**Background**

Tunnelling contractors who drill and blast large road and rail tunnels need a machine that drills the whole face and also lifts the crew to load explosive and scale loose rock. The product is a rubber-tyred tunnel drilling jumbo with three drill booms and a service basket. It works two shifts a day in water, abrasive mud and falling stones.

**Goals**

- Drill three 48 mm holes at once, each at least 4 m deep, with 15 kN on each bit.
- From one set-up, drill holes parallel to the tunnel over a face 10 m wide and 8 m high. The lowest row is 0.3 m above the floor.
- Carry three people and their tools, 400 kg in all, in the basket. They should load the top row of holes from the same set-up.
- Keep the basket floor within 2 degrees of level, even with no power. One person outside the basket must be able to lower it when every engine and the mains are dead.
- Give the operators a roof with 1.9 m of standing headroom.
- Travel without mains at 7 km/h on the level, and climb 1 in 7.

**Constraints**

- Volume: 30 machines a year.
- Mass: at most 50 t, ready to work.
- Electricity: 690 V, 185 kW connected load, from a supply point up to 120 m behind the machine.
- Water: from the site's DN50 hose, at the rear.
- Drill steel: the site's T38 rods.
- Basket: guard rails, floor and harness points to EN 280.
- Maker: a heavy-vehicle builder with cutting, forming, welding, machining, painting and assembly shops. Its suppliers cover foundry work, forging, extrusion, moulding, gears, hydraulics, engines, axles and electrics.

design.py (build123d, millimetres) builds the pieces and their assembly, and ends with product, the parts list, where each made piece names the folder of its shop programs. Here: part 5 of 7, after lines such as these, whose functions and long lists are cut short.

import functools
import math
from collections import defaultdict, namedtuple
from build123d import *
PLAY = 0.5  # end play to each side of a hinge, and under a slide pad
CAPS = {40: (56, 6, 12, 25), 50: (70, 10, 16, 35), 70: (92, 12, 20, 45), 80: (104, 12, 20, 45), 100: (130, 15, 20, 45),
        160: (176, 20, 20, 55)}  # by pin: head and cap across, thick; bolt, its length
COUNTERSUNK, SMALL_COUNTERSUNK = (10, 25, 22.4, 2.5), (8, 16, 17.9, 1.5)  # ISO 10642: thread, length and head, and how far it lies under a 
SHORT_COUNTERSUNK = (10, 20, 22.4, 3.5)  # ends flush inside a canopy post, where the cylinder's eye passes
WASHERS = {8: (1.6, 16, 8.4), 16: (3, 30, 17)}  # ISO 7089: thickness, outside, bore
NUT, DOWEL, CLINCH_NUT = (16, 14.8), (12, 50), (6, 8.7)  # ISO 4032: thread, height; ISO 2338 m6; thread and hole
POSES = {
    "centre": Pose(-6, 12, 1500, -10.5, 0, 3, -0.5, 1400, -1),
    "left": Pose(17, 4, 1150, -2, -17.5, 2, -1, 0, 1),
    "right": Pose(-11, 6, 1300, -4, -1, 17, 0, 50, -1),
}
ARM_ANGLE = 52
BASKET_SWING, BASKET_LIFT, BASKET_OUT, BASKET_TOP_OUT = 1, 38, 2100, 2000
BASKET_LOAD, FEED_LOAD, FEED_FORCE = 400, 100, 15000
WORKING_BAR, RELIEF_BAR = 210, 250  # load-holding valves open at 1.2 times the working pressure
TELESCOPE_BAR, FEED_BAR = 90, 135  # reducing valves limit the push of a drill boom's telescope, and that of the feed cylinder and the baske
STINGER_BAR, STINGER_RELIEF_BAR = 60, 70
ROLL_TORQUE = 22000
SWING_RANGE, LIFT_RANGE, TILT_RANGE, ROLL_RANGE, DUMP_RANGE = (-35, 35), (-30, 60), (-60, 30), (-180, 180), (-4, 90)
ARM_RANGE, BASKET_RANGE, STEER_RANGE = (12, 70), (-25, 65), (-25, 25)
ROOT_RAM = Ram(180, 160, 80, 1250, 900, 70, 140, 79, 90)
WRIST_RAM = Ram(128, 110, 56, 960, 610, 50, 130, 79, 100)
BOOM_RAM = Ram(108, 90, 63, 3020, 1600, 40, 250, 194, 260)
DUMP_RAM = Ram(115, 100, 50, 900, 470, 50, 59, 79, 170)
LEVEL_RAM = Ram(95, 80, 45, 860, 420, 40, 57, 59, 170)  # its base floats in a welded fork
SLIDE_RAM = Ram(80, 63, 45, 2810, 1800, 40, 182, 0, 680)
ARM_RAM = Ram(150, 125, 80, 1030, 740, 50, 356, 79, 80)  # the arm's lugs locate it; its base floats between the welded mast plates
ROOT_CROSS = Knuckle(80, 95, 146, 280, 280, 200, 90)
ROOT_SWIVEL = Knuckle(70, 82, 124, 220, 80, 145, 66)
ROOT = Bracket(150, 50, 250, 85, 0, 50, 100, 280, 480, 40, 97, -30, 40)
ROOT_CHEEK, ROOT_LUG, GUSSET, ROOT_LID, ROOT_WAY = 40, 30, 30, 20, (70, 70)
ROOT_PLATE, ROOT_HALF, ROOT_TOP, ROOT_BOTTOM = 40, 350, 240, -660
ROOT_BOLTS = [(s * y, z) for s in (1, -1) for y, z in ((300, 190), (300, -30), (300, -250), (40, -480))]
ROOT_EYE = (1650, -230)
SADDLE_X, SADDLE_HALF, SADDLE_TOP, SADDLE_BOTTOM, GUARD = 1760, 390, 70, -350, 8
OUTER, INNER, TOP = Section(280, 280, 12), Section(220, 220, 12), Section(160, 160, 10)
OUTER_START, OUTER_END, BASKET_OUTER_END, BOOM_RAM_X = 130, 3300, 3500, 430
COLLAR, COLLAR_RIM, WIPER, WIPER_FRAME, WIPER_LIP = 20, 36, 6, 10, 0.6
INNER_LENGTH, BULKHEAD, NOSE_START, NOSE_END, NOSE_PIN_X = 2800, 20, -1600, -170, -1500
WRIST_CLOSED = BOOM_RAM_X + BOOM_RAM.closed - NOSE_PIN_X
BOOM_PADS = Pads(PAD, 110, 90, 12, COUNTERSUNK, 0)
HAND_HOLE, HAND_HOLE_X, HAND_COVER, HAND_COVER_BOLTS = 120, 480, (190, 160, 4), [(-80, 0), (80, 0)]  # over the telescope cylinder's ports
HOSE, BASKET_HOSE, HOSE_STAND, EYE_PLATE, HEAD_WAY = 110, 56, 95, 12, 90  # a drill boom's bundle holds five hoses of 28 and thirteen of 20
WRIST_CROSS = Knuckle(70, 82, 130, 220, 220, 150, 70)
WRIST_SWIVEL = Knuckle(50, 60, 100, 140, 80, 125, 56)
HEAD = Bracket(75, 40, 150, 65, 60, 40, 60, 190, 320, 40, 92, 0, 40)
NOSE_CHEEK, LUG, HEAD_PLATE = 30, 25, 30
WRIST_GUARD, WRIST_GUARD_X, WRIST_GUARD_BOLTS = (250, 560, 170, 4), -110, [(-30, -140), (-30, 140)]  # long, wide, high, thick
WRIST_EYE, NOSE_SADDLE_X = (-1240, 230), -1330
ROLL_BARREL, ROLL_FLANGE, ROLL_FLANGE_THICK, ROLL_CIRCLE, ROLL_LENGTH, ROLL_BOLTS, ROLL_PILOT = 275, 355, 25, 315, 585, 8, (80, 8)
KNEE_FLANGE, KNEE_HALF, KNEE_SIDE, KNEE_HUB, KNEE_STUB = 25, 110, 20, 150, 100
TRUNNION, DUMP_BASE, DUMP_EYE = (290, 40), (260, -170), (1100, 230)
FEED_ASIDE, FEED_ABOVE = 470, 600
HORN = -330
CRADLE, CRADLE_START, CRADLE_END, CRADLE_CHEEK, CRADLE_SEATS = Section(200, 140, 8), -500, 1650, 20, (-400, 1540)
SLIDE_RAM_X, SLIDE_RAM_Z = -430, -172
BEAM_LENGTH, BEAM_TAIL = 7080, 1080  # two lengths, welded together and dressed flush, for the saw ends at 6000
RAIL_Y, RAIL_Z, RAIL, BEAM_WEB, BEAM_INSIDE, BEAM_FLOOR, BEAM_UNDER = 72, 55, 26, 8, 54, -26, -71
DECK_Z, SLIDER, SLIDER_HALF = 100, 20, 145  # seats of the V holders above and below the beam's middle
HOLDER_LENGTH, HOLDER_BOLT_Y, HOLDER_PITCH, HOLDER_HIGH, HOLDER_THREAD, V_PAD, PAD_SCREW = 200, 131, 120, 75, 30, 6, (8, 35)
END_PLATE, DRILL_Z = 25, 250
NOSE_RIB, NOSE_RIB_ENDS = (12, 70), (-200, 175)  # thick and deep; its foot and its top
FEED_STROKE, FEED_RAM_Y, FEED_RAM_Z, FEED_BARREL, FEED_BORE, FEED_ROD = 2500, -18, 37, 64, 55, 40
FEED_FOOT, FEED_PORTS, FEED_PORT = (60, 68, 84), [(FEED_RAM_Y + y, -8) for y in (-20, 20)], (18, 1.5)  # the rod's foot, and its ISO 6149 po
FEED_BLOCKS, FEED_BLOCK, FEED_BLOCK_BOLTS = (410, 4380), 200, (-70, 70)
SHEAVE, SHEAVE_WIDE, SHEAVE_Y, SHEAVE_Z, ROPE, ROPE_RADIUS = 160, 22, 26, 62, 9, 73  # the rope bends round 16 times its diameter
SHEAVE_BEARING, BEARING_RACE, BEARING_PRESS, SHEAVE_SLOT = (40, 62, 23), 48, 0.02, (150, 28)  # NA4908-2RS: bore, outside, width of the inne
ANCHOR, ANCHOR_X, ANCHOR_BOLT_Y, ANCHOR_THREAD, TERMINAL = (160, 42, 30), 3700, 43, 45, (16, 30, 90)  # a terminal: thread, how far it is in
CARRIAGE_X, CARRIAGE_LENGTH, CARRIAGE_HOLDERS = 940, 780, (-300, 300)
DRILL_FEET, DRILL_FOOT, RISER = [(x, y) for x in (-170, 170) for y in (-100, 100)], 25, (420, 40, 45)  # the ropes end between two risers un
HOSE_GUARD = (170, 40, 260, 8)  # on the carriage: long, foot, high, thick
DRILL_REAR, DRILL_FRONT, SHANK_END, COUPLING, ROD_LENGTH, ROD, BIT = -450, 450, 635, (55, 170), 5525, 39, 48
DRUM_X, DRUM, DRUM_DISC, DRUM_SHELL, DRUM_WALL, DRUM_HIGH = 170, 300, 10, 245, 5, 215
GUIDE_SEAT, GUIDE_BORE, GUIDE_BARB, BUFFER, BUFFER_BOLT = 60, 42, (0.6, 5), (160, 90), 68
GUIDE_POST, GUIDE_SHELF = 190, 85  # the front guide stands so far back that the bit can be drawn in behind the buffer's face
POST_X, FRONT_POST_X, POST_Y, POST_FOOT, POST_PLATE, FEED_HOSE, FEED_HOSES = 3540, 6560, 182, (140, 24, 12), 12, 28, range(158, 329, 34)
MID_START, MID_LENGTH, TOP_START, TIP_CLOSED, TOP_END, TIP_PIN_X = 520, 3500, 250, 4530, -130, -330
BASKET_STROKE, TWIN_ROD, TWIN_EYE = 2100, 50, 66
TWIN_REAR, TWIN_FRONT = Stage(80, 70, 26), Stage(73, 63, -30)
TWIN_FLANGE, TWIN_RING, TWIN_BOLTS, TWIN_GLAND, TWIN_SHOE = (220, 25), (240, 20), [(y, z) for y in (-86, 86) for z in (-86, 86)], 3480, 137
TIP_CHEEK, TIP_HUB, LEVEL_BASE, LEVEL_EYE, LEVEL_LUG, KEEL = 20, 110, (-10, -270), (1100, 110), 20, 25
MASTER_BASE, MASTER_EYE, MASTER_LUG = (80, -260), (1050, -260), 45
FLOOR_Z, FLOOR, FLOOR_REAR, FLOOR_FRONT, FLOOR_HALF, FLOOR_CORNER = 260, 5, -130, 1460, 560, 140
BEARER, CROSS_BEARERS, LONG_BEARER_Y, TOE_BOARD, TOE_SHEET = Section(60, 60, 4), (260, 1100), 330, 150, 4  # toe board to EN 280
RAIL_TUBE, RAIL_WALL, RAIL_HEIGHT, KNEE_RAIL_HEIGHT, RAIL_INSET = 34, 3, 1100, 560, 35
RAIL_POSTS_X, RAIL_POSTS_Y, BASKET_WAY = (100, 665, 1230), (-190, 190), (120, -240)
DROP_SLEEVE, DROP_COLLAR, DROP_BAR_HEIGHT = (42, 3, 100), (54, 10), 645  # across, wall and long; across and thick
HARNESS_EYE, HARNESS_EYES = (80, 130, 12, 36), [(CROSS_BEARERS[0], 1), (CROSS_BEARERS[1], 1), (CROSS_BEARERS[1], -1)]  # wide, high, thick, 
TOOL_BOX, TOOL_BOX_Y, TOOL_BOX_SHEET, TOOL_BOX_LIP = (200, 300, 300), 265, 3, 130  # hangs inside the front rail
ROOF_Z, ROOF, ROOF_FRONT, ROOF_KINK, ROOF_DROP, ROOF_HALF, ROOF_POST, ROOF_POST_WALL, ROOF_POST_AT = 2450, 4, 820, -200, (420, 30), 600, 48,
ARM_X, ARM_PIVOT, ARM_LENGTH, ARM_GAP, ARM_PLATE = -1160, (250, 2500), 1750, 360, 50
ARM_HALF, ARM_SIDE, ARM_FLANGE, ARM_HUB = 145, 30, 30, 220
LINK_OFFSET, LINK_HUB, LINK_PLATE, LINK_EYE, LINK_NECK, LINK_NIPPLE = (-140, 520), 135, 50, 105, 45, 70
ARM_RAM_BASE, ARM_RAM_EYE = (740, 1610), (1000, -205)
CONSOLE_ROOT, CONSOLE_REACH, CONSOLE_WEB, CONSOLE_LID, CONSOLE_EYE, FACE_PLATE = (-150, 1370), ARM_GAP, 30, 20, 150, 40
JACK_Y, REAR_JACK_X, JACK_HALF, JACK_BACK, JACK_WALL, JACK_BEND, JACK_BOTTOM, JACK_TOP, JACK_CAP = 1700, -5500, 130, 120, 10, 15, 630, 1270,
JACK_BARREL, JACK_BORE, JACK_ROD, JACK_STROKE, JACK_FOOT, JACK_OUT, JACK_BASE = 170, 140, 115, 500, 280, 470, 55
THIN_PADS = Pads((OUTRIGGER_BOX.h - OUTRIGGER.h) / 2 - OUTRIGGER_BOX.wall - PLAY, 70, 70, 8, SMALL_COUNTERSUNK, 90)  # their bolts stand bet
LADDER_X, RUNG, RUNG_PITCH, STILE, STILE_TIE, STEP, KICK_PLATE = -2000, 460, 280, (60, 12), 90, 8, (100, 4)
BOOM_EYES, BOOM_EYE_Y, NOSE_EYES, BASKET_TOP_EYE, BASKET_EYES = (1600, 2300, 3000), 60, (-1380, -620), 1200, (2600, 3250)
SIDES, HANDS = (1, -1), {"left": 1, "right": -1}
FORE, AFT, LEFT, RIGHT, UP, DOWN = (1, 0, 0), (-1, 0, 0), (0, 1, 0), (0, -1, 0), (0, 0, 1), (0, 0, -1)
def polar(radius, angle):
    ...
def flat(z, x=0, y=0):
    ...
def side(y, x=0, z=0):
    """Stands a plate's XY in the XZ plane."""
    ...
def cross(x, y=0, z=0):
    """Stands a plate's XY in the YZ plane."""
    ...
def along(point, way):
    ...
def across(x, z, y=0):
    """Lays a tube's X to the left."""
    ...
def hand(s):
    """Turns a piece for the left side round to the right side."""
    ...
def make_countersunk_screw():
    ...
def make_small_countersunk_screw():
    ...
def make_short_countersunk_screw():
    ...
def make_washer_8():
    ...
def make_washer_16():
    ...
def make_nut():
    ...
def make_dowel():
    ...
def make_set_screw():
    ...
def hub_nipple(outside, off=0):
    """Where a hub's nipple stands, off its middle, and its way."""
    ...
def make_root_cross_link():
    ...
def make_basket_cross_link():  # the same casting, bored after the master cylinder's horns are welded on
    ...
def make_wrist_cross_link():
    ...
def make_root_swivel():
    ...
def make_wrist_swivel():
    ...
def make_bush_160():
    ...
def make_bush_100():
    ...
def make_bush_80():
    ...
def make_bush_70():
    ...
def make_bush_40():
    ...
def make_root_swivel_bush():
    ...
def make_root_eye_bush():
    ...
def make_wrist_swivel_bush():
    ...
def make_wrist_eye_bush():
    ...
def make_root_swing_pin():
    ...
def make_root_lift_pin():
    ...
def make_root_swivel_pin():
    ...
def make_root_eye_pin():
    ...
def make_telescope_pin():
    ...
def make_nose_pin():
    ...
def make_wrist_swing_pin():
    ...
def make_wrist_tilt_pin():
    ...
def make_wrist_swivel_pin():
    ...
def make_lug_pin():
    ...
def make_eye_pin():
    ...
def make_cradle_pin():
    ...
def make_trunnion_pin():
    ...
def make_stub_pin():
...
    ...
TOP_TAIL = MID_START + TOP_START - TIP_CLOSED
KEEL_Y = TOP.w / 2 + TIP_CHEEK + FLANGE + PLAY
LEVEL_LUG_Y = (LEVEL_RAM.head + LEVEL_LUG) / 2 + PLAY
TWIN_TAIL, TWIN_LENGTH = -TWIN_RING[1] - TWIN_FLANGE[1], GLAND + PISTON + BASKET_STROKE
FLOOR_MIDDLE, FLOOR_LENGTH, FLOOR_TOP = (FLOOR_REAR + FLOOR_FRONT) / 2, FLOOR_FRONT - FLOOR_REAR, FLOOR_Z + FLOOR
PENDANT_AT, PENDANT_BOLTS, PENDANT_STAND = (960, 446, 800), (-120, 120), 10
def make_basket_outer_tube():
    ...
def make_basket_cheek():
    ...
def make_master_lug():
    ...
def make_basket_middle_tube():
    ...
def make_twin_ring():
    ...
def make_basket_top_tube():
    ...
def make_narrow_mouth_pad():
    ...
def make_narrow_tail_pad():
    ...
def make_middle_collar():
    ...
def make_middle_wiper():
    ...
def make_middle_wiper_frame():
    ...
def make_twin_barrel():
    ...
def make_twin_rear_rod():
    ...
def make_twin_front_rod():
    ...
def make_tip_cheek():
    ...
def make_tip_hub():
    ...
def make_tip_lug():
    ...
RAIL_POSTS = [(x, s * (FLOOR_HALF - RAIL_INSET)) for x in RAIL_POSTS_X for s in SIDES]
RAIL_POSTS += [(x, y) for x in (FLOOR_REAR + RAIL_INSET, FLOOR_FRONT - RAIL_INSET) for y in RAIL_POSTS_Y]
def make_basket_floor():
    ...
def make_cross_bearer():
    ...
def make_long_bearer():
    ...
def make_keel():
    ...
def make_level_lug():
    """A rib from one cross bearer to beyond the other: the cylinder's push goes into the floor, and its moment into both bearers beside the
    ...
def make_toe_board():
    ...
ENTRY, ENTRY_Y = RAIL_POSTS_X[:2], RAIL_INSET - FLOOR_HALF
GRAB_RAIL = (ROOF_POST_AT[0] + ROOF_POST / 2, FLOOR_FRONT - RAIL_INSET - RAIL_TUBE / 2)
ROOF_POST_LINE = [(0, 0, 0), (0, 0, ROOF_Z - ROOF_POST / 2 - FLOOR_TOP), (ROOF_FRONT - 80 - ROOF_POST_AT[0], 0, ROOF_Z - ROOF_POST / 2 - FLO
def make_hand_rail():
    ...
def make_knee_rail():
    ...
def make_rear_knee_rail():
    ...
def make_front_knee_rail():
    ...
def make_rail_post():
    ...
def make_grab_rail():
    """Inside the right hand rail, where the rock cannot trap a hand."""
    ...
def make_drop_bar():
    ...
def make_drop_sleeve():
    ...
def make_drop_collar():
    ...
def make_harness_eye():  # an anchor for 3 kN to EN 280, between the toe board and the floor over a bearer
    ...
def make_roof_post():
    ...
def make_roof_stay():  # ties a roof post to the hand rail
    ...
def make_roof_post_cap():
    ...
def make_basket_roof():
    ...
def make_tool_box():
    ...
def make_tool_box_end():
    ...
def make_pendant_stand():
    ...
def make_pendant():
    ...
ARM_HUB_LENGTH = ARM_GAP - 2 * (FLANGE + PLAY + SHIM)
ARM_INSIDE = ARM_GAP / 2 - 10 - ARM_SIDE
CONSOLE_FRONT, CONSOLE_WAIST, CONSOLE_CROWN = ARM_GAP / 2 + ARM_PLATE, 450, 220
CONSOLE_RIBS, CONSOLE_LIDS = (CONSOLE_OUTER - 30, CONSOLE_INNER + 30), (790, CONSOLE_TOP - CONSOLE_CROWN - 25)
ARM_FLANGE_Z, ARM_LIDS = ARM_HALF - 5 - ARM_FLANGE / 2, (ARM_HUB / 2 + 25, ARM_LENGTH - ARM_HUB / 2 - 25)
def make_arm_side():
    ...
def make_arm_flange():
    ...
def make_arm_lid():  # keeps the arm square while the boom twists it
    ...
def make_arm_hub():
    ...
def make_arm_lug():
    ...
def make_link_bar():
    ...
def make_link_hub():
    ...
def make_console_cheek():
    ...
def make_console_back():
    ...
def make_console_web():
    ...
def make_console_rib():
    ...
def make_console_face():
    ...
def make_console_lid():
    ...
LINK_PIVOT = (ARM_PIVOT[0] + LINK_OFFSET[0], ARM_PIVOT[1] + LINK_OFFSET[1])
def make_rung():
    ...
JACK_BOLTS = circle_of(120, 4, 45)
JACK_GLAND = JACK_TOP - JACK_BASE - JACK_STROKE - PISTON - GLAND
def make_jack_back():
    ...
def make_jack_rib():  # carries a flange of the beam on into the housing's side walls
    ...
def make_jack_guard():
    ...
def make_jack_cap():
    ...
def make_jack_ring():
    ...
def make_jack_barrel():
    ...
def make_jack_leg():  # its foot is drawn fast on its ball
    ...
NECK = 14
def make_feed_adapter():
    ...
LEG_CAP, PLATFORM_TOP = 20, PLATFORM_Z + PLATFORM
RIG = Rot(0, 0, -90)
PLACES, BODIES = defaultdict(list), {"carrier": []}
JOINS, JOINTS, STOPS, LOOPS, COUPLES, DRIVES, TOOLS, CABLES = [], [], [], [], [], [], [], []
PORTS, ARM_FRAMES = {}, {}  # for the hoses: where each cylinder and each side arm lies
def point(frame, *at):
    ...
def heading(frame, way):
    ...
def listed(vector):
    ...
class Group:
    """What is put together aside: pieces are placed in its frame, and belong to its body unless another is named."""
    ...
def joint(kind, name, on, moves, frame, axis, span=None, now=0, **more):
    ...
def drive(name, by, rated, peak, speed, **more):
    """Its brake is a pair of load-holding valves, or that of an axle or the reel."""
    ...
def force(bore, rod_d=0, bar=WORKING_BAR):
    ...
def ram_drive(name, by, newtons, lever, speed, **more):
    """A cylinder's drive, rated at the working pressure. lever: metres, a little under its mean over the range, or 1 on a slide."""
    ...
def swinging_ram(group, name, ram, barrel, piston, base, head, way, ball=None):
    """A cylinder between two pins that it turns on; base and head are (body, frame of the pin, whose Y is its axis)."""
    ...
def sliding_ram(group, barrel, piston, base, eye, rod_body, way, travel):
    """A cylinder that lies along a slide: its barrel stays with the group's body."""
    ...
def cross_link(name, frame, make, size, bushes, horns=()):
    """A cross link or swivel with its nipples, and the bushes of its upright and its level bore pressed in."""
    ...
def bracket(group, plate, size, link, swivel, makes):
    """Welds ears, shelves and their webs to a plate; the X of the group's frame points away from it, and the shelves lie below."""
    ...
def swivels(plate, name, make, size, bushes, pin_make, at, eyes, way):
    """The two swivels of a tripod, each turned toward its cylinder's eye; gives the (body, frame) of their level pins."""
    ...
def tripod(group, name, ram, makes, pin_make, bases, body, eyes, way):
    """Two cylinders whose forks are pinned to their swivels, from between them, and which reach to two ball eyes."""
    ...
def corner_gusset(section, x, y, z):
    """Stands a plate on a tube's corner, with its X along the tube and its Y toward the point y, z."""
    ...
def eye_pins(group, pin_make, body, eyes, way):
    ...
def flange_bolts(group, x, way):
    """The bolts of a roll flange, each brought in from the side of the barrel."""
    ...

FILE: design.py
def hose_eyes(group, places, holder):
    """Welds the eyes on, and then lines them with rubber."""
    seats = [group.moved(group.body, group.frame * place) for place in places]
    for seat, eye in [(seat, seat.put(make_hose_eye, way=LEFT, weld=holder)) for seat in seats]:
        seat.put(make_eye_grommet, Pos(0, HOSE_STAND, EYE_PLATE / 2), UP, 25, snap=eye)


def outer_boom(name, frame, tube_make, cheek_make, mouth, eyes, eyes_under=(), lugs=()):
    """The welded outer tube of a boom, with its cheeks, cylinder lugs and guards."""
    boom = Group(f"{name} outer", f"{name} outer", frame)
    tube = boom.put(tube_make)
    boom.put(make_outer_collar, cross(mouth - COLLAR / 2), FORE, 60, weld=tube)
    boom.put(make_root_lid, cross(OUTER_START + ROOT_LID / 2), AFT, 60, weld=tube)
    saddle = boom.put(make_root_saddle, cross(SADDLE_X + ROOT_LUG / 2), DOWN, weld=tube)
    for s in SIDES:
        out = (0, s, 0)
        boom.put(cheek_make, side(s * (OUTER.w + ROOT_CHEEK) / 2), out, weld=tube)
        boom.put(make_root_gusset, corner_gusset(OUTER, SADDLE_X + ROOT_LUG, s * ROOT.spread, ROOT_EYE[1]), out, weld=[tube, saddle])
        boom.put(make_root_gusset, Pos(SADDLE_X + ROOT_LUG, s * OUTER.w / 2, SADDLE_TOP - GUSSET) * Rot(90 - 90 * s, 0, 0), out, weld=[tube, saddle])
        for t in SIDES:
            boom.put(make_root_lug, side(s * ROOT.spread + t * (ROOT_SWIVEL.wide + ROOT_LUG) / 2, *ROOT_EYE), AFT, 150, weld=saddle)
        top = boom.put(make_guard_top, Pos(0, s * OUTER.w / 2, SADDLE_TOP - GUARD) * Rot(90 - 90 * s, 0, 0), UP, weld=[tube, saddle])
        boom.put(make_guard_side, side(s * (SADDLE_HALF - GUARD / 2)), out, weld=[top, saddle])
    for y in lugs:
        boom.put(make_master_lug, side(y, *MASTER_EYE) * Rot(0, 0, 90), DOWN, weld=tube)
    turned = [Rot(turn, 0, 0) * cross(x, BOOM_EYE_Y, OUTER.h / 2) for turn, row in ((0, eyes), (180, eyes_under)) for x in row]
    hose_eyes(boom, turned, tube)
    return boom


def tail_pads(group, section, tail, make, pads=BOOM_PADS, flanks=None):
    """Four pads on a tube's tail; flanks is another pad, with its sizes, for the two side walls."""
    screws = {COUNTERSUNK: make_countersunk_screw, SMALL_COUNTERSUNK: make_small_countersunk_screw, SHORT_COUNTERSUNK: make_short_countersunk_screw}
    for at, way in wall_points(section, tail + pads.tail):
        pad, size = flanks if flanks and way in (LEFT, RIGHT) else (make, pads)
        frame = Plane(Vector(at) + Vector(way) * size.thick / 2, x_dir=FORE, z_dir=way).location
        group.put(pad, frame, way, 30)
        group.step([group.copy(screws[size.screw], frame * Pos(x, y, size.thick / 2 - size.screw[3])) for x, y in PAD_HOLES], way, 40)


def mouth_pads(group, section, mouth, make, length, pads=BOOM_PADS, travel=220, flanks=None):
    """Four pads between two tubes; washers keep the bolts of thin ones short of the sliding face."""
    for at, way in wall_points(section, mouth - pads.back):
        pad, size = flanks if flanks and way in (LEFT, RIGHT) else (make, pads)
        wall, way = pad_seat(at, way, pads.turn), Vector(way)
        group.put(pad, wall.location * flat(-section.wall - size.thick / 2), FORE, travel)
        seats = [wall.from_local_coords(p) for p in PAD_HOLES]
        if pads == THIN_PADS:
            group.step([group.copy(make_washer_8, along(seat, way)) for seat in seats], way, 10)
            seats = [seat + way * WASHERS[pads.bolt][0] for seat in seats]
        group.bolts(pads.bolt, length, seats, way)


def mouth_parts(group, section, mouth, pad, wiper, frame):
    """The pads of a boom's mouth, and the halves of the wiper and its frame."""
    mouth_pads(group, section, mouth, pad, 25)
    for s in SIDES:
        group.put(wiper, Rot(90 - 90 * s, 0, 0) * cross(mouth + WIPER / 2), (0, 0, s))
        group.put(frame, Rot(90 - 90 * s, 0, 0) * cross(mouth + WIPER + WIPER_FRAME / 2), (0, 0, s))
    group.bolts(12, 35, [(mouth + WIPER + WIPER_FRAME, *p) for p in collar_bolts(section)], FORE)


def boom_root(rig, name, body, root, swing, lift, lift_range, boom, casting=make_root_cross_link, horns=()):
    """Bolts a boom plate to its support, and hangs the boom and its two cylinders on it."""
    plate = Group(f"{name} plate", body, root)
    base = plate.put(make_boom_plate, cross(-ROOT.back - ROOT_PLATE / 2))
    bracket(plate, base, ROOT, ROOT_CROSS, ROOT_SWIVEL, (make_root_ear, make_root_shelf, make_root_ear_web, make_root_spine, make_root_shelf_web))
    link = cross_link(f"{name} link", root * Rot(0, 0, swing), casting, ROOT_CROSS, [make_bush_80], horns)
    plate.add(link, FORE)
    plate.pin(make_root_swing_pin, (0, 0, 0), UP, cap_then=(100, 0, -70))
    eyes = [boom.frame * Pos(ROOT_EYE[0], s * ROOT.spread, ROOT_EYE[1]) for s in SIDES]
    bases = swivels(plate, f"{name} root", make_root_swivel, ROOT_SWIVEL, [make_root_swivel_bush, make_root_eye_bush], make_root_swivel_pin,
        (ROOT.ahead, ROOT.spread, -ROOT.drop), eyes, FORE)
    rams = tripod(plate, f"{name} root", ROOT_RAM, (make_root_barrel, make_root_rod, make_root_ball), make_root_eye_pin, bases, boom.body, eyes, DOWN)
    support = rig.moved(body, root)
    support.add(plate, FORE)
    for s in SIDES:
        support.bolts(24, 70, [(-ROOT.back, y, z) for y, z in ROOT_BOLTS if y * s > ROOT.spread], FORE, then=(0, s * 150, 0))
    support.bolts(24, 70, [(-ROOT.back, y, z) for y, z in ROOT_BOLTS if abs(y) < ROOT.spread], FORE, then=(300, 0, 0))
    outer = rig.moved(boom.body, boom.frame)
    outer.add(boom, FORE)
    outer.shims(make_root_shim, ROOT_CROSS.wide, UP)
    outer.pin(make_root_lift_pin, (0, 0, 0), LEFT)
    eye_pins(rig, make_root_eye_pin, boom.body, eyes, DOWN)
    outer.put(make_hand_hole_cover, flat((OUTER.h + HAND_COVER[2]) / 2, HAND_HOLE_X), UP, 50)
    outer.bolts(10, 16, [(HAND_HOLE_X + x, y, OUTER.h / 2 + HAND_COVER[2]) for x, y in HAND_COVER_BOLTS], UP)
    joint("hinge", f"{name} swing", body, link.body, root, UP, SWING_RANGE, swing)
    joint("hinge", f"{name} lift", link.body, boom.body, boom.frame, RIGHT, lift_range, lift)
    ram_drive(f"{name} swing", rams[0], 2 * force(ROOT_RAM.bore, ROOT_RAM.rod), 0.23, 8, **{"with": f"{name} lift"})
    ram_drive(f"{name} lift", rams[1], 2 * force(ROOT_RAM.bore), 0.42, 6, **{"with": f"{name} swing"})


def boom_frame(root, swing, lift):
    return root * Rot(0, 0, swing) * Pos(ROOT_CROSS.reach, 0, 0) * Rot(0, -lift, 0)


def holders(group, x, over, guarded=0):
    """A pair of V holders on the upper rails (over = 1) or the lower ones (-1), bolted to their seat; guarded is the side that has a hose guard."""
    for s in SIDES:
        frame = Pos(x, 0, over * RAIL_Z) * Rot(90 - 90 * over, 0, 0) * hand(s)
        holder = Group(f"V holder {len(PLACES[make_v_holder.piece]) + 1}", group.body, group.frame * frame)
        holder.put(make_v_holder)
        holder.put(make_v_pad, way=FORE, travel=HOLDER_LENGTH + 10)
        holder.put(make_set_screw, along((0, SLIDER_HALF, 0), LEFT), LEFT, PAD_SCREW[1] + 5)
        group.add(holder, (0, s * over, 0), 100)
    top = DECK_Z + SLIDER
    group.bolts(12, 45, [(*p, over * top) for p in holder_bolts(x) if p[1] * guarded <= 0], (0, 0, over))
    if guarded:
        group.put(make_hose_guard, Pos(x, guarded * HOLDER_BOLT_Y, top) * hand(guarded), (0, guarded, 0), 100)
        group.bolts(12, 50, [(*p, top + HOSE_GUARD[3]) for p in holder_bolts(x) if p[1] * guarded > 0], UP)


def hose_post(feed, x, s):
    at = feed.moved(feed.body, feed.frame * Pos(x, 0, 0) * hand(s))
    post = Group(f"{feed.name} hose post at {x}", feed.body, at.frame)
    foot = post.put(make_hose_post_foot, side(WEB_Y + POST_FOOT[2] / 2))
    post.put(make_hose_post, cross(0), LEFT, weld=foot)
    at.add(post, LEFT, 200)
    at.bolts(8, 20, [(dx, WEB_Y + POST_FOOT[2], 0) for dx in POST_BOLTS], LEFT, True)


def rope_anchor(group, frame):
    """The block that both ropes end in, with their terminals; four screws hold it down, and two dowels, reamed in place, take the pull."""
    at = group.moved(group.body, group.frame * frame)
    anchor = at.put(make_rope_anchor, travel=150)
    at.bolts(10, 50, [(*p, ANCHOR[2]) for p in ANCHOR_BOLTS], UP, True)
    for p in ANCHOR_DOWELS:
        at.put(make_dowel, Pos(*p, ANCHOR[2] - DOWEL[1]), UP, DOWEL[1] + 10, press=anchor)
    for s in SIDES:
        at.put(make_rope_terminal, cross(s * ANCHOR[0] / 2, SHEAVE_Y, ROPE_OVER) * Rot(90 - 90 * s, 0, 0), (s, 0, 0), TERMINAL[1] + 5, then=(0, 0, 150))


def feed_unit(name, frame):
    """A feed: the beam, its travelling cylinder with sheaves, drum and rod guide, and the rock drill on its carriage."""
    feed = Group(f"{name} feed", f"{name} beam", frame)
    beam = feed.put(make_feed_beam)
    feed.put(make_feed_beam_tail, way=AFT, weld=beam)
    for y, z in RAIL_PORTS:
        feed.put(make_wear_strip, Pos(BEAM_LENGTH / 2, y, z) * hand(1 if y > 0 else -1), FORE, BEAM_LENGTH + 10)
    rope_anchor(feed, Pos(ANCHOR_X, 0, BEAM_FLOOR))

    barrel = Group(f"{name} feed cylinder", f"{name} feed barrel", frame)
    ram = [barrel.copy(make_feed_barrel), barrel.copy(make_feed_rod, body=feed.body)]
    barrel.step(ram, UP, 0)
    for x, end in zip(FEED_BLOCKS, ("rear", "front")):
        sheave = Group(f"{name} {end} sheave", f"{name} {end} sheave", frame * side(SHEAVE_Y, x, SHEAVE_Z))
        wheel_copy = sheave.put(make_sheave)
        rings = [sheave.copy(make_sheave_outer_ring, flat(-SHEAVE_WIDE / 2)), sheave.copy(make_sheave_inner_ring, flat(-SHEAVE_BEARING[2] / 2), barrel.body)]
        sheave.step(rings, UP, 40)
        JOINS.append([rings[0], wheel_copy, "press"])
        barrel.add(sheave, LEFT, 40)
        barrel.put(make_cap_40, side(JOURNAL_END + CAPS[40][1] / 2, x, SHEAVE_Z), LEFT, 20)
        barrel.bolts(12, 25, [(x, JOURNAL_END + CAPS[40][1], SHEAVE_Z)], LEFT)
        joint("hinge", sheave.name, barrel.body, sheave.body, sheave.frame, DOWN)
    feed.add(barrel, UP, 200)
    feed.put(make_tail_plate, cross(-END_PLATE / 2), AFT, 50)
    feed.bolts(16, 60, [(-END_PLATE, *p) for p in RAIL_PORTS], AFT)
    feed.bolts(20, 55, [(-END_PLATE, FEED_RAM_Y, FEED_RAM_Z)], AFT)
    for y, z in FEED_PORTS:
        feed.put(make_feed_adapter, along((0, y, z), AFT), AFT, END_PLATE + NECK + 20)

    deck, top = DECK_Z + SLIDER / 2, DECK_Z + SLIDER
    drum = Group(f"{name} drum", f"{name} drum", frame * Pos(DRUM_X, 0, top + DRUM_GRIP / 2))
    shell = drum.put(make_drum_shell)
    discs = [drum.put(make_drum_disc, flat(s * (DRUM_HIGH + DRUM_DISC) / 2), (0, 0, s), weld=shell) for s in SIDES]
    for s, disc in zip(SIDES, discs):
        drum.put(make_bush_40, along((0, 0, s * (DRUM_HIGH / 2 + DRUM_DISC)), (0, 0, s)), (0, 0, s), 30, press=disc)
    rear = Group(f"{name} drum slider", barrel.body, frame)
    rear.put(make_drum_slider, flat(deck, FEED_BLOCKS[0]))
    rear.add(drum)
    rear.put(make_drum_pin, Pos(DRUM_X, 0, top + DRUM_GRIP), UP, DRUM_GRIP + 10)
    rear.bolts(12, 40, [(DRUM_X, 0, DECK_Z)], DOWN)
    joint("hinge", f"{name} drum", barrel.body, drum.body, drum.frame, UP)
    guide = Group(f"{name} rod guide", barrel.body, frame)
    post = guide.put(make_guide_post, cross(FEED_BLOCKS[1], 0, DRILL_Z), weld=guide.put(make_guide_slider, flat(deck, FEED_BLOCKS[1])))
    guide.put(make_guide_bush, along((FEED_BLOCKS[1] - END_PLATE / 2, 0, DRILL_Z), AFT), AFT, 50, snap=post)
    travelling = feed.moved(barrel.body, frame)
    for group, x in zip((rear, guide), FEED_BLOCKS):
        travelling.add(group)
        holders(travelling, x, 1)
    travelling.bolts(12, 40, [(x, y, top) for x, y, _ in FEED_BLOCK_TAPS], UP)

    carriage = Group(f"{name} carriage", f"{name} carriage", frame * Pos(CARRIAGE_X, 0, 0))
    carriage.put(make_carriage, flat(deck))
    rope_anchor(carriage, flat(top))
    for _, y in DRILL_FEET[:2]:
        carriage.put(make_drill_riser, flat(top + RISER[2] / 2, 0, y))
    rock_drill = [carriage.copy(make_rock_drill, flat(DRILL_Z)), carriage.copy(make_drill_shank, flat(DRILL_Z), f"{name} drill steel")]
    carriage.step(rock_drill, UP, 300)
    carriage.bolts(16, 110, [(*p, top + RISER[2] + DRILL_FOOT) for p in DRILL_FEET], UP)
    for make, z in ((make_washer_16, DECK_Z), (make_nut, DECK_Z - WASHERS[16][0])):
        carriage.step([carriage.copy(make, along((*p, z), DOWN)) for p in DRILL_FEET], DOWN, 30)
    feed.add(carriage)
    for x in CARRIAGE_HOLDERS:
        holders(feed.moved(carriage.body, carriage.frame), x, 1, POSES[name].hand * (x < 0))

    front, post_x = Group(f"{name} nose", feed.body, frame), BEAM_LENGTH - GUIDE_SHELF + 10
    nose = front.put(make_nose_plate, cross(BEAM_LENGTH + END_PLATE / 2))
    ledge = front.put(make_guide_shelf, flat(deck, BEAM_LENGTH), AFT, weld=nose)
    post = front.put(make_guide_post, cross(post_x + END_PLATE / 2, 0, DRILL_Z), weld=ledge)
    for s in SIDES:
        front.put(make_nose_rib, side(s * (SHELF_HALF + NOSE_RIB[0] / 2), BEAM_LENGTH), (0, s, 0), weld=[nose, ledge])
    front.put(make_guide_bush, along((post_x, 0, DRILL_Z), AFT), AFT, 50, snap=post)
    feed.add(front, FORE, 100)
    feed.bolts(16, 60, [(BEAM_LENGTH + END_PLATE, *p) for p in RAIL_PORTS], FORE)
    feed.put(make_nose_buffer, cross(BEAM_LENGTH + END_PLATE, 0, DRILL_Z), FORE, 50)
    feed.bolts(12, 40, [(BEAM_LENGTH, *p) for p in BUFFER_BOLTS], AFT)
    steel = feed.moved(f"{name} drill steel", carriage.frame * Pos(SHANK_END, 0, DRILL_Z))
    steel.put(make_rod_coupling, way=FORE, travel=100)
    steel.put(make_drill_rod, way=FORE, travel=ROD_LENGTH + 100)
    steel.put(make_drill_bit, Pos(ROD_LENGTH, 0, 0), FORE, 150)
    hose_post(feed, POST_X, -POSES[name].hand)
    if name != "centre":
        hose_post(feed, FRONT_POST_X, 1)

    joint("slide", f"{name} feed cylinder", feed.body, barrel.body, frame * Pos(FEED_GLAND, FEED_RAM_Y, FEED_RAM_Z), FORE, (0, FEED_STROKE))
    joint("slide", f"{name} drill feed", feed.body, carriage.body, carriage.frame * Pos(0, 0, RAIL_Z), FORE, (0, 2 * FEED_STROKE))
    joint("hinge", f"{name} rotation", carriage.body, steel.body, carriage.frame * Pos(DRILL_FRONT - 50, 0, DRILL_Z), FORE)
    COUPLES.append({"follows": f"{name} drill feed", "drive": f"{name} feed cylinder", "ratio": 2, "cable": True})
    ram_drive(f"{name} feed cylinder", ram[::-1], force(FEED_BORE, bar=FEED_BAR), 1, 150)
    drive(f"{name} rotation", rock_drill, 700, 900, 2040, brake=False)
    return feed, nose

def drill_boom(rig, name, body, root):
    """A drill boom, from its plate to the bit."""
    pose = POSES[name]
    outer = boom_frame(root, pose.swing, pose.lift)
    inner = outer * Pos(WRIST_CLOSED + pose.out, 0, 0)
    link_frame = inner * Rot(0, -pose.tilt, 0) * Pos(WRIST_CROSS.reach, 0, 0)
    head_frame = link_frame * Rot(0, 0, pose.yaw)
    roll_frame = head_frame * Pos(HEAD.back + HEAD_PLATE, 0, 0)
    knee_frame = roll_frame * Rot(pose.roll, 0, 0) * Pos(ROLL_LENGTH, 0, 0)
    cradle_frame = knee_frame * Pos(TRUNNION[0], pose.hand * FEED_ASIDE, TRUNNION[1]) * Rot(0, -pose.dump, 0)
    feed_frame = cradle_frame * Pos(SLIDE_RAM_X + SLIDE_RAM.closed + pose.feed_out - BEAM_LENGTH, 0, FEED_ABOVE)

    nose = Group(f"{name} inner", f"{name} inner", inner)
    tail = NOSE_START - BULKHEAD - INNER_LENGTH
    tube = nose.put(make_nose_tube)
    bulkhead = nose.put(make_bulkhead, cross(NOSE_START - BULKHEAD / 2), AFT, weld=tube)
    nose.put(make_inner_tube, Pos(tail, 0, 0), AFT, weld=bulkhead)
    nose.put(make_nose_lid, cross(NOSE_END + 5), FORE, weld=tube)
    saddle = nose.put(make_nose_saddle, cross(NOSE_SADDLE_X - LUG / 2), weld=tube)
    for s in SIDES:
        nose.put(make_nose_cheek, side(s * (INNER.w + NOSE_CHEEK) / 2), (0, s, 0), weld=tube)
        nose.put(make_nose_gusset, corner_gusset(INNER, NOSE_SADDLE_X - LUG, s * HEAD.spread, WRIST_EYE[1]), weld=[tube, saddle, bulkhead])
        for t in SIDES:
            nose.put(make_nose_lug, side(s * HEAD.spread + t * (WRIST_SWIVEL.wide + LUG) / 2, *WRIST_EYE), FORE, 150, weld=saddle)
    hose_eyes(nose, [Rot(180, 0, 0) * cross(x, 0, INNER.h / 2) for x in NOSE_EYES], tube)
    tail_pads(nose, INNER, tail, make_tail_pad)
    telescope = sliding_ram(nose.moved(f"{name} outer", outer), make_boom_barrel, make_boom_rod, Pos(BOOM_RAM_X, 0, 0), BOOM_RAM.closed + pose.out, nose.body, AFT,
        INNER_LENGTH + 200)
    nose.pin(make_nose_pin, (NOSE_PIN_X, 0, 0), LEFT)
    boom = outer_boom(name, outer, make_outer_tube, make_root_cheek, OUTER_END, BOOM_EYES)
    boom.add(nose, FORE, OUTER_END)
    boom.pin(make_telescope_pin, (BOOM_RAM_X, 0, 0), LEFT)
    mouth_parts(boom, OUTER, OUTER_END, make_mouth_pad, make_outer_wiper, make_outer_wiper_frame)
    boom_root(rig, name, body, root, pose.swing, pose.lift, LIFT_RANGE, boom)

    head = Group(f"{name} head", f"{name} head", head_frame)
    face = head.put(make_head_plate, cross(HEAD.back + HEAD_PLATE / 2))
    bracket(head.moved(head.body, head_frame * Rot(0, 180, 0)), face, HEAD, WRIST_CROSS, WRIST_SWIVEL,
        (make_head_ear, make_head_shelf, make_head_ear_web, make_head_spine, make_head_shelf_web))
    link = cross_link(f"{name} wrist link", link_frame * hand(-1), make_wrist_cross_link, WRIST_CROSS, [make_bush_70])
    head.add(link, AFT)
    head.pin(make_wrist_swing_pin, (0, 0, 0), DOWN)
    eyes = [inner * Pos(WRIST_EYE[0], s * HEAD.spread, WRIST_EYE[1]) for s in SIDES]
    bases = swivels(head, f"{name} wrist", make_wrist_swivel, WRIST_SWIVEL, [make_wrist_swivel_bush, make_wrist_eye_bush], make_wrist_swivel_pin,
        (-HEAD.ahead, HEAD.spread, HEAD.drop), eyes, AFT)
    roll = [head.moved(head.body, roll_frame).copy(make_roll_housing), head.moved(f"{name} knee", knee_frame).copy(make_roll_shaft, Pos(-ROLL_LENGTH, 0, 0))]
    head.step(roll, FORE, 100)
    flange_bolts(head, HEAD.back + HEAD_PLATE + ROLL_FLANGE_THICK, FORE)
    on_shelf = head.moved(head.body, head_frame * flat(HEAD.drop + WRIST_SWIVEL.tall / 2 + HEAD.shelf) * Rot(0, 180, 0))
    on_shelf.put(make_wrist_guard, way=DOWN)
    on_shelf.bolts(10, 16, [(*p, -WRIST_GUARD[3]) for p in WRIST_GUARD_BOLTS], DOWN)
    at_nose = rig.moved(nose.body, inner)
    at_nose.add(head, FORE)
    at_nose.shims(make_wrist_shim, WRIST_CROSS.wide, DOWN)
    at_nose.pin(make_wrist_tilt_pin, (0, 0, 0), LEFT)
    rams = tripod(rig, f"{name} wrist", WRIST_RAM, (make_wrist_barrel, make_wrist_rod, make_wrist_ball), make_lug_pin, bases, nose.body, eyes, UP)
    eye_pins(rig, make_lug_pin, nose.body, eyes, UP)

    out = (0, pose.hand, 0)
    knee = Group(f"{name} knee", f"{name} knee", knee_frame)
    flange = knee.put(make_knee_flange, cross(KNEE_FLANGE / 2))
    cheeks = [knee.put(make_knee_side, side(s * (KNEE_HALF - KNEE_SIDE / 2)), FORE, weld=flange) for s in SIDES]
    for s in SIDES:
        knee.put(make_knee_web, flat(s * 132), (0, 0, s), weld=[flange, *cheeks])
    trunnion = knee.put(make_knee_hub, side(pose.hand * (KNEE_HUB_LENGTH / 2 - KNEE_OUT), *TRUNNION), out, weld=cheeks)
    stub = knee.put(make_knee_stub, side(pose.hand * (KNEE_STUB_LENGTH / 2 - KNEE_OUT), *DUMP_PIVOT), out, weld=cheeks)
    knee.put(make_knee_brace, side(pose.hand * (KNEE_HUB_LENGTH - KNEE_OUT - KNEE_SIDE - 5)), out, weld=[trunnion, stub])
    horn = knee.put(make_hose_horn, cross(DUMP_PIVOT[0], 0, DUMP_PIVOT[1]), DOWN, weld=stub)
    knee.put(make_eye_grommet, cross(DUMP_PIVOT[0] + EYE_PLATE / 2, 0, HORN), FORE, 25, snap=horn)
    at_knee = rig.moved(knee.body, knee_frame)
    at_knee.add(knee, FORE)
    flange_bolts(at_knee, -ROLL_FLANGE_THICK, AFT)

    cradle = Group(f"{name} cradle", f"{name} cradle", cradle_frame)
    box = cradle.put(make_cradle_tube, flat(CRADLE_Z))
    cheeks = [cradle.put(make_cradle_cheek, side(s * (CRADLE_HALF - CRADLE_CHEEK / 2)), (0, s, 0), weld=box) for s in SIDES]
    eye = cradle.put(make_cradle_hub, side(0) * hand(-1), LEFT, weld=cheeks)
    for s in SIDES:
        cradle.put(make_cradle_lug, side(s * (WRIST_SWIVEL.wide + LUG) / 2, *DUMP_EYE), DOWN, weld=box)
    for x in CRADLE_SEATS:
        cradle.put(make_cradle_seat, flat(CRADLE_TOP + SLIDER / 2, x), weld=box)
    cradle.put(make_cradle_lid, cross(CRADLE_END + 5, 0, CRADLE_Z), FORE, weld=box)
    cradle.bushes(make_bush_100, (0, 0, 0), LEFT, 2 * CRADLE_HALF, eye)
    cradle.nipples(hub_nipple(KNEE_HUB), side(0) * hand(-1))
    ram_at = (SLIDE_RAM_X, 0, FEED_ABOVE + SLIDE_RAM_Z)
    slide = sliding_ram(cradle, make_slide_barrel, make_slide_rod, Pos(*ram_at), SLIDE_RAM.closed + pose.feed_out, f"{name} beam", AFT,
        SLIDE_RAM.closed + pose.feed_out + 200)
    cradle.pin(make_cradle_pin, ram_at, LEFT)
    at_knee.add(cradle, out, 200)
    at_knee.pin(make_trunnion_pin, (TRUNNION[0], pose.hand * (TRUNNION_GRIP / 2 - KNEE_OUT), TRUNNION[1]), out)
    dump_base, dump_eye = knee_frame * Pos(DUMP_PIVOT[0], pose.hand * FEED_ASIDE, DUMP_PIVOT[1]), cradle_frame * Pos(DUMP_EYE[0], 0, DUMP_EYE[1])
    dump = swinging_ram(rig, f"{name} dump", DUMP_RAM, make_dump_barrel, make_dump_rod, (knee.body, dump_base), (cradle.body, dump_eye), DOWN)
    at_knee.pin(make_stub_pin, (DUMP_PIVOT[0], pose.hand * (STUB_GRIP / 2 - KNEE_OUT), DUMP_PIVOT[1]), out)
    rig.moved(cradle.body, dump_eye).pin(make_lug_pin, (0, 0, 0), LEFT)

    feed, nose_plate = feed_unit(name, feed_frame)
    on_cradle = rig.moved(cradle.body, cradle_frame * flat(FEED_ABOVE))
    on_cradle.add(feed)
    for x in CRADLE_SEATS:
        holders(on_cradle, x, -1)
    rig.moved(feed.body, feed_frame).bolts(24, 55, [(BEAM_LENGTH + END_PLATE, 0, SLIDE_RAM_Z)], FORE)

    joint("slide", f"{name} telescope", boom.body, nose.body, outer * Pos(OUTER_END, 0, 0), FORE, (0, BOOM_RAM.stroke), pose.out)
    joint("hinge", f"{name} feed tilt", nose.body, link.body, inner, RIGHT, TILT_RANGE, pose.tilt)
    joint("hinge", f"{name} feed swing", link.body, head.body, head_frame, UP, SWING_RANGE, pose.yaw)
    joint("hinge", f"{name} feed roll", head.body, knee.body, roll_frame * Pos(ROLL_LENGTH / 2, 0, 0), FORE, ROLL_RANGE, pose.roll)
    joint("hinge", f"{name} feed dump", knee.body, cradle.body, cradle_frame, RIGHT, DUMP_RANGE, pose.dump)
    joint("slide", f"{name} feed extension", cradle.body, feed.body, on_cradle.frame * Pos(0, 0, -RAIL_Z), FORE, (0, SLIDE_RAM.stroke), pose.feed_out)
    pull = force(WRIST_RAM.bore, WRIST_RAM.rod)
    ram_drive(f"{name} telescope", telescope, force(BOOM_RAM.bore, bar=TELESCOPE_BAR), 1, 150)
    ram_drive(f"{name} feed tilt", rams[0], 2 * pull, 0.2, 6, **{"with": f"{name} feed swing"})
    ram_drive(f"{name} feed swing", rams[1], 2 * pull, 0.14, 8, **{"with": f"{name} feed tilt"})
    drive(f"{name} feed roll", roll, ROLL_TORQUE, ROLL_TORQUE * RELIEF_BAR / WORKING_BAR, 15)
    ram_drive(f"{name} feed dump", dump, force(DUMP_RAM.bore, DUMP_RAM.rod), 0.2, 8)
    drive(f"{name} feed extension", slide, *(force(SLIDE_RAM.bore, bar=bar) for bar in (STINGER_BAR, STINGER_RELIEF_BAR)), 150)
    TOOLS.append({"on": nose_plate, "at": listed(point(feed_frame, BEAM_LENGTH + END_PLATE + BUFFER[1], 0, DRILL_Z)), "payload_kg": FEED_LOAD})
    boom_hoses(name, root, outer, inner, head_frame, knee_frame, cradle_frame, feed_frame)
    return nose_plate, feed_frame


def basket_boom(rig, root):
    """The basket boom, with its two sliding tubes and the levelled basket."""
    outer = boom_frame(root, BASKET_SWING, BASKET_LIFT)
    middle = outer * Pos(MID_START + BASKET_OUT, 0, 0)
    tip = middle * Pos(TIP_CLOSED - MID_START + BASKET_TOP_OUT, 0, 0)
    level = tip * Rot(0, BASKET_LIFT, 0)

    top = Group("basket top tube", "basket top", tip)
    tube = top.put(make_basket_top_tube)
    cheeks = [top.put(make_tip_cheek, side(s * (TOP.w + TIP_CHEEK) / 2), (0, s, 0), weld=tube) for s in SIDES]
    eye = top.put(make_tip_hub, side(0), LEFT, weld=cheeks)
    for s in SIDES:
        top.put(make_tip_lug, side(s * LEVEL_LUG_Y), DOWN, weld=tube)
    top.bushes(make_bush_70, (0, 0, 0), LEFT, TOP.w + 2 * TIP_CHEEK, eye)
    top.nipples(hub_nipple(TIP_HUB), side(0))
    tail_pads(top, TOP, TOP_TAIL, make_narrow_tail_pad)
    mid = Group("basket middle tube", "basket middle", middle)
    tube = mid.put(make_basket_middle_tube)
    rim = mid.put(make_middle_collar, cross(MID_LENGTH - COLLAR / 2), FORE, 60, weld=tube)
    mid.put(make_twin_ring, cross(-TWIN_RING[1] / 2), AFT, 60, weld=tube)
    hose_eyes(mid, [Rot(180, 0, 0) * cross(MID_LENGTH - COLLAR / 2, BOOM_EYE_Y, INNER.h / 2 + COLLAR_RIM)], rim)
    tail_pads(mid, INNER, 0, make_tail_pad)
    rear_pin, front_pin = (BOOM_RAM_X, 0, TWIN_REAR.off), (TIP_PIN_X, 0, TWIN_FRONT.off)
    twin = [mid.copy(make_twin_barrel), mid.moved("basket outer", outer).copy(make_twin_rear_rod, Pos(*rear_pin)),
            top.copy(make_twin_front_rod, Pos(*front_pin) * Rot(0, 180, 0))]
    mid.step(twin, AFT, TIP_CLOSED + BASKET_TOP_OUT)
    mid.bolts(16, 45, [(TWIN_TAIL, *p) for p in TWIN_BOLTS], AFT)
    mid.add(top, FORE, -TOP_TAIL)
    mid.moved(top.body, tip).pin(make_cradle_pin, front_pin, LEFT)
    mouth_parts(mid, INNER, MID_LENGTH, make_narrow_mouth_pad, make_middle_wiper, make_middle_wiper_frame)
    fork = [s * LEVEL_LUG_Y for s in SIDES]
    boom = outer_boom("basket", outer, make_basket_outer_tube, make_basket_cheek, BASKET_OUTER_END, [BASKET_TOP_EYE], BASKET_EYES, fork)
    boom.add(mid, FORE, BASKET_OUTER_END)
    boom.pin(make_telescope_pin, rear_pin, LEFT)
    mouth_parts(boom, OUTER, BASKET_OUTER_END, make_mouth_pad, make_outer_wiper, make_outer_wiper_frame)
    boom_root(rig, "basket", "carrier", root, BASKET_SWING, BASKET_LIFT, BASKET_RANGE, boom, make_basket_cross_link, fork)
    ends = [("basket link", outer * Rot(0, BASKET_LIFT, 0) * Pos(MASTER_BASE[0], 0, MASTER_BASE[1])), (boom.body, outer * Pos(MASTER_EYE[0], 0, MASTER_EYE[1]))]
    swinging_ram(rig, "basket master", LEVEL_RAM, make_master_barrel, make_master_rod, *ends, DOWN)
    for end, ahead in zip(ends, (350, 0)):
        rig.moved(*end).pin(make_eye_pin, (0, 0, 0), LEFT, then=(ahead, 0, -200))

    basket = Group("basket", "basket", level)
    floor = basket.put(make_basket_floor, flat(FLOOR_Z + FLOOR / 2))
    under = FLOOR_Z - BEARER.h / 2
    bearers = [basket.put(make_cross_bearer, across(x, under, 10 - FLOOR_HALF), DOWN, weld=floor) for x in CROSS_BEARERS]
    for s in SIDES:
        basket.put(make_long_bearer, Pos(CROSS_BEARERS[0] + BEARER.w / 2, s * LONG_BEARER_Y, under), DOWN, weld=[floor, *bearers])
        basket.put(make_level_lug, side(s * LEVEL_LUG_Y), DOWN, weld=[floor, *bearers])
        basket.put(make_keel, side(s * (KEEL_Y + KEEL / 2)), DOWN, weld=[floor, *bearers])
    centre = Pos(FLOOR_MIDDLE, 0, FLOOR_TOP)
    posts = [basket.put(make_rail_post, Pos(x, y, FLOOR_TOP + (RAIL_HEIGHT - RAIL_TUBE / 2) / 2), weld=floor) for x, y in RAIL_POSTS]
    basket.put(make_pendant_stand, side(PENDANT_AT[1] + PENDANT_STAND / 2, PENDANT_AT[0], FLOOR_TOP), weld=floor)
    boards = {s: basket.put(make_toe_board, centre * hand(s) * flat(TOE_BOARD / 2), (0, s, 0), 700, weld=floor) for s in SIDES}
    for x, s in HARNESS_EYES:
        basket.put(make_harness_eye, Pos(x, 0, FLOOR_TOP) * hand(s) * cross(0, FLOOR_HALF - 2 * TOE_SHEET), weld=[floor, boards[s]])
    for make, s, start, end in ((make_knee_rail, 1, FLOOR_REAR, FLOOR_FRONT), (make_rear_knee_rail, -1, FLOOR_REAR, ENTRY[0]), (make_front_knee_rail, -1, ENTRY[1], FLOOR_FRONT)):
        near = [post for post, (x, y) in zip(posts, RAIL_POSTS) if y * s > 0 and start <= x <= end]
        basket.put(make, centre * hand(s) * flat(KNEE_RAIL_HEIGHT), UP, RAIL_HEIGHT, weld=near)
    rest = FLOOR_TOP + DROP_BAR_HEIGHT - DROP_SLEEVE[2] / 2
    collars = [basket.put(make_drop_collar, Pos(x, ENTRY_Y, rest - DROP_COLLAR[1]), UP, 600, weld=posts[RAIL_POSTS.index((x, ENTRY_Y))]) for x in ENTRY]
    gate = Group("drop bar", "drop bar", level * Pos(0, ENTRY_Y, rest))
    bar = gate.put(make_drop_bar, cross(sum(ENTRY) / 2, 0, DROP_SLEEVE[2] / 2))
    sleeves = [gate.put(make_drop_sleeve, Pos(x, 0, 0), way, 50, weld=bar) for x, way in zip(ENTRY, (AFT, FORE))]
    basket.add(gate, UP, 600)
    rails = []
    for s in SIDES:
        rails.append(basket.put(make_hand_rail, centre * hand(s) * flat(RAIL_HEIGHT), weld=[post for post, (_, y) in zip(posts, RAIL_POSTS) if y * s > 0] + rails))
    masts = [basket.put(make_roof_post, Pos(ROOF_POST_AT[0], s * ROOF_POST_AT[1], FLOOR_TOP), UP, RAIL_HEIGHT + 100, weld=floor) for s in SIDES]
    for s, mast, rail in zip(SIDES, masts, rails):
        foot = Pos(0, s * ROOF_POST_AT[1], FLOOR_TOP)
        basket.put(make_roof_stay, foot * side(0, 0, RAIL_HEIGHT), weld=[mast, rail])
        basket.put(make_roof_post_cap, foot * Pos(ROOF_POST_AT[0] + ROOF / 2, 0, 0) * cross(*ROOF_POST_LINE[-1]), FORE, 30, weld=mast)
    basket.put(make_grab_rail, cross(sum(GRAB_RAIL) / 2, -ROOF_POST_AT[1], FLOOR_TOP + RAIL_HEIGHT), LEFT, 100, weld=[masts[1], rails[1]])
    hung = Pos(FLOOR_FRONT - RAIL_INSET - RAIL_TUBE / 2, TOOL_BOX_Y, FLOOR_TOP + RAIL_HEIGHT + RAIL_TUBE / 2)
    tool_box = basket.put(make_tool_box, hung, AFT, 100, weld=[rails[0], posts[-1]])
    for s in SIDES:
        basket.put(make_tool_box_end, hung * side(s * (TOOL_BOX[1] + TOOL_BOX_SHEET) / 2), AFT, 100, weld=tool_box)
    basket.put(make_basket_roof, flat(ROOF_Z), weld=masts)
    basket.put(make_floor_grommet, Pos(*BASKET_WAY, FLOOR_TOP), UP, 30, snap=floor)
    basket.put(make_pendant, Pos(*PENDANT_AT), UP, 800)
    basket.bolts(10, 16, [(PENDANT_AT[0] + x, PENDANT_AT[1] - 6, PENDANT_AT[2]) for x in PENDANT_BOLTS], RIGHT)
    on_tip = rig.moved(basket.body, level)
    on_tip.add(basket, UP, 400)
    on_tip.pin(make_level_pin, (0, 0, 0), LEFT)
    base, eye = tip * Pos(LEVEL_BASE[0], 0, LEVEL_BASE[1]), level * Pos(LEVEL_EYE[0], 0, LEVEL_EYE[1])
    ram = swinging_ram(rig, "basket levelling", LEVEL_RAM, make_level_barrel, make_level_rod, (top.body, base), (basket.body, eye), DOWN)
    rig.moved(top.body, base).pin(make_eye_pin, (0, 0, 0), LEFT)
    rig.moved(basket.body, eye).pin(make_eye_pin, (0, 0, 0), LEFT)

    joint("slide", "basket telescope", boom.body, mid.body, outer * Pos(BASKET_OUTER_END, 0, 0), FORE, (0, BASKET_STROKE), BASKET_OUT)
    joint("slide", "basket top telescope", mid.body, top.body, middle * Pos(MID_LENGTH, 0, 0), FORE, (0, BASKET_STROKE), BASKET_TOP_OUT)
    joint("hinge", "basket level", top.body, basket.body, tip, LEFT, BASKET_RANGE, BASKET_LIFT)
    lift = FLOOR_TOP + RAIL_HEIGHT - RAIL_TUBE / 2 - rest - DROP_SLEEVE[2]
    joint("slide", gate.name, basket.body, gate.body, gate.frame * Pos(ENTRY[0], 0, DROP_SLEEVE[2] / 2), UP, (0, lift), holds_by="hand")
    STOPS.extend({"joint": gate.name, "at": at, "between": [sleeves[0], stop]} for at, stop in ((0, collars[0]), (lift, rails[1])))
    ram_drive("basket telescope", twin[1::-1], force(TWIN_REAR.bore, TWIN_ROD), 1, 200)  # rated by its pull, which is less than its push
    ram_drive("basket top telescope", twin[::2], force(TWIN_FRONT.bore, TWIN_ROD), 1, 200)
    ram_drive("basket level", ram, force(LEVEL_RAM.bore), 0.17, 6)
    COUPLES.append({"follows": "basket level", "drive": "basket lift", "ratio": 1, "cable": True})  # through the two hoses from the master cylinder
    TOOLS.append({"on": floor, "at": listed(point(level, FLOOR_MIDDLE, 0, FLOOR_TOP)), "payload_kg": BASKET_LOAD})
    basket_hoses(root, outer, middle, tip, level)
    return floor


def side_arm(rig, name, s):
    """A parallelogram arm that lifts a side boom's console up and outward; gives the frame of that boom's root."""
    base = RIG * Pos(ARM_X, 0, 0) * Rot(0, 0, 90 * s)
    frame = base * Pos(ARM_PIVOT[0], 0, ARM_PIVOT[1]) * Rot(0, -ARM_ANGLE, 0)
    link_frame = base * Pos(LINK_PIVOT[0], 0, LINK_PIVOT[1]) * Rot(0, -ARM_ANGLE, 0)
    top = frame * Pos(ARM_LENGTH, 0, 0) * Rot(0, ARM_ANGLE, 0)
    forward = (0, -s, 0)

    arm = Group(f"{name} arm", f"{name} arm", frame)
    plates = [arm.put(make_arm_side, side(ARM_INSIDE + ARM_SIDE / 2))]
    flanges = [arm.put(make_arm_flange, flat(t * ARM_FLANGE_Z), RIGHT, weld=plates) for t in SIDES]
    for x in ARM_LIDS:
        arm.put(make_arm_lid, cross(x), RIGHT, ARM_GAP, weld=plates + flanges)
    plates.append(arm.put(make_arm_side, side(-ARM_INSIDE - ARM_SIDE / 2), RIGHT, weld=flanges))
    for t in SIDES:
        arm.put(make_arm_lug, side(t * (ARM_RAM.head + 2 * PLAY + LUG) / 2, *ARM_RAM_EYE) * Rot(0, 0, 90), DOWN, weld=flanges[1])
    link = Group(f"{name} link", f"{name} levelling link", link_frame)
    bar = link.put(make_link_bar, side(0))
    ends = {0: side(0) * hand(-1), ARM_LENGTH: side(0, ARM_LENGTH)}  # the nipples face away from the arm
    for group, make, bushes, seats, holder in ((arm, make_arm_hub, make_bush_160, hub_nipple(ARM_HUB), plates),
                                               (link, make_link_hub, make_bush_70, hub_nipple(LINK_HUB, LINK_NIPPLE), bar)):
        hubs = {x: group.put(make, end, LEFT, ARM_GAP, weld=holder) for x, end in ends.items()}
        for x, eye in hubs.items():
            group.bushes(bushes, (x, 0, 0), LEFT, ARM_HUB_LENGTH, eye)
            group.nipples(seats, ends[x])

    console = Group(f"{name} console", f"{name} console", top)
    front = console.put(make_console_cheek, side(-s * (ARM_GAP + ARM_PLATE) / 2))
    webs = [console.put(make, cross(x), (0, s, 0), weld=front) for make, x in zip((make_console_back, make_console_web), CONSOLE_RIBS)]
    ribs = [console.put(make_console_rib, Pos(x, -s * CONSOLE_FRONT, 0) * hand(-s) * cross(0), forward, weld=front) for x in CONSOLE_RIBS]
    for z in CONSOLE_LIDS:
        console.put(make_console_lid, flat(z, sum(CONSOLE_RIBS) / 2), (0, s, 0), ARM_GAP + 10, weld=[front, *webs])
        console.put(make_console_lid, flat(z, sum(CONSOLE_RIBS) / 2, -s * (CONSOLE_FRONT + CONSOLE_REACH / 2)), forward, ARM_GAP + 10, weld=[front, *ribs])
    console.put(make_console_cheek, side(s * (ARM_GAP + ARM_PLATE) / 2), (0, s, 0), weld=webs)
    root = top * Pos(CONSOLE_ROOT[0], -s * (CONSOLE_FRONT + CONSOLE_REACH + FACE_PLATE + ROOT_PLATE + ROOT.back), CONSOLE_ROOT[1]) * Rot(0, 0, -90 * s)
    console.moved(console.body, root).put(make_console_face, cross(-ROOT.back - ROOT_PLATE - FACE_PLATE / 2), FORE, weld=ribs)

    mast = rig.moved("carrier", base)
    for group, pin_make, shim, (x, z) in ((arm, make_arm_pin, make_arm_shim, ARM_PIVOT), (link, make_link_pin, make_wrist_shim, LINK_PIVOT)):
        mast.add(group, (*polar(1, ARM_ANGLE)[:1], 0, polar(1, ARM_ANGLE)[1]), 900)
        mast.shims(shim, ARM_GAP, FORE, x, z, 400)
        mast.pin(pin_make, (x, 0, z), (0, s, 0), (0, 0, 600), 150)
    on_top = rig.moved(console.body, top)
    on_top.add(console, UP, 900)
    for pin_make, shim, (x, z) in ((make_arm_pin, make_arm_shim, (0, 0)), (make_link_pin, make_wrist_shim, LINK_OFFSET)):
        on_top.shims(shim, ARM_GAP, AFT, x, z, 400)
        on_top.pin(pin_make, (x, 0, z), (0, s, 0))
    foot, eye = base * Pos(ARM_RAM_BASE[0], 0, ARM_RAM_BASE[1]), frame * Pos(ARM_RAM_EYE[0], 0, ARM_RAM_EYE[1])
    ram = swinging_ram(rig, f"{name} arm", ARM_RAM, make_arm_barrel, make_arm_rod, ("carrier", foot), (arm.body, eye), (0.25, 0, -1))
    rig.moved("carrier", foot).pin(make_foot_pin, (0, 0, 0), forward)
    rig.moved(arm.body, eye).pin(make_lug_pin, (0, 0, 0), forward)

    joint("hinge", f"{name} arm", "carrier", arm.body, frame, RIGHT, ARM_RANGE, ARM_ANGLE)
    joint("hinge", f"{name} console", arm.body, console.body, top, RIGHT)
    joint("hinge", f"{name} levelling link", "carrier", link.body, link_frame, RIGHT)
    LOOPS.append({"between": [link.body, console.body], "at": listed(point(link_frame, ARM_LENGTH, 0, 0)), "axis": listed(heading(top, LEFT))})
    ram_drive(f"{name} arm", ram, force(ARM_RAM.bore), 0.52, 4)
    ARM_FRAMES[name] = frame
    return root


def jack_housing(group, frame, holder, ribs=()):
    """The welded guard of a jack; the X of frame points outward."""
    at = group.moved(group.body, frame)
    back = at.put(make_jack_back, way=FORE, travel=900, weld=holder)
    for z in ribs:
        at.put(make_jack_rib, flat(z), FORE, weld=back)
    guard = at.put(make_jack_guard, way=FORE, travel=900, weld=back)
    at.put(make_jack_cap, flat(JACK_TOP + JACK_CAP / 2), FORE, 900, weld=[back, guard])
    at.put(make_jack_ring, flat(JACK_BOTTOM - JACK_CAP / 2), FORE, 900, weld=[back, guard])

def jack(rig, name, body, frame):
    at = rig.moved(body, frame)
    parts = [at.copy(make_jack_barrel), at.copy(make_jack_leg, body=name)]
    at.step(parts, DOWN, JACK_TOP - JACK_GLAND + 50)
    at.bolts(16, 55, [(*p, JACK_TOP + JACK_CAP) for p in JACK_BOLTS], UP)
    joint("slide", name, body, name, frame * flat(JACK_GLAND), DOWN, (0, JACK_STROKE), JACK_OUT)
    ram_drive(name, parts, force(JACK_BORE), 1, 50)


def sideways(x, s):
    """A frame on the floor at x whose X points to one side."""
    return RIG * Pos(x, 0, 0) * Rot(0, 0, 90 * s)


def ladder(group, stile, x, sizes, top, holders):
    """Two stiles, and their rungs up to top."""
    line, low, _ = sizes
    stiles = [group.put(stile, cross(x + s * (RUNG + STILE[1]) / 2), LEFT, weld=holders) for s in SIDES]
    for z in range(PLATFORM_TOP, low, -RUNG_PITCH):
        if z < top:
            group.put(make_rung, cross(x, line, z), LEFT, weld=stiles)
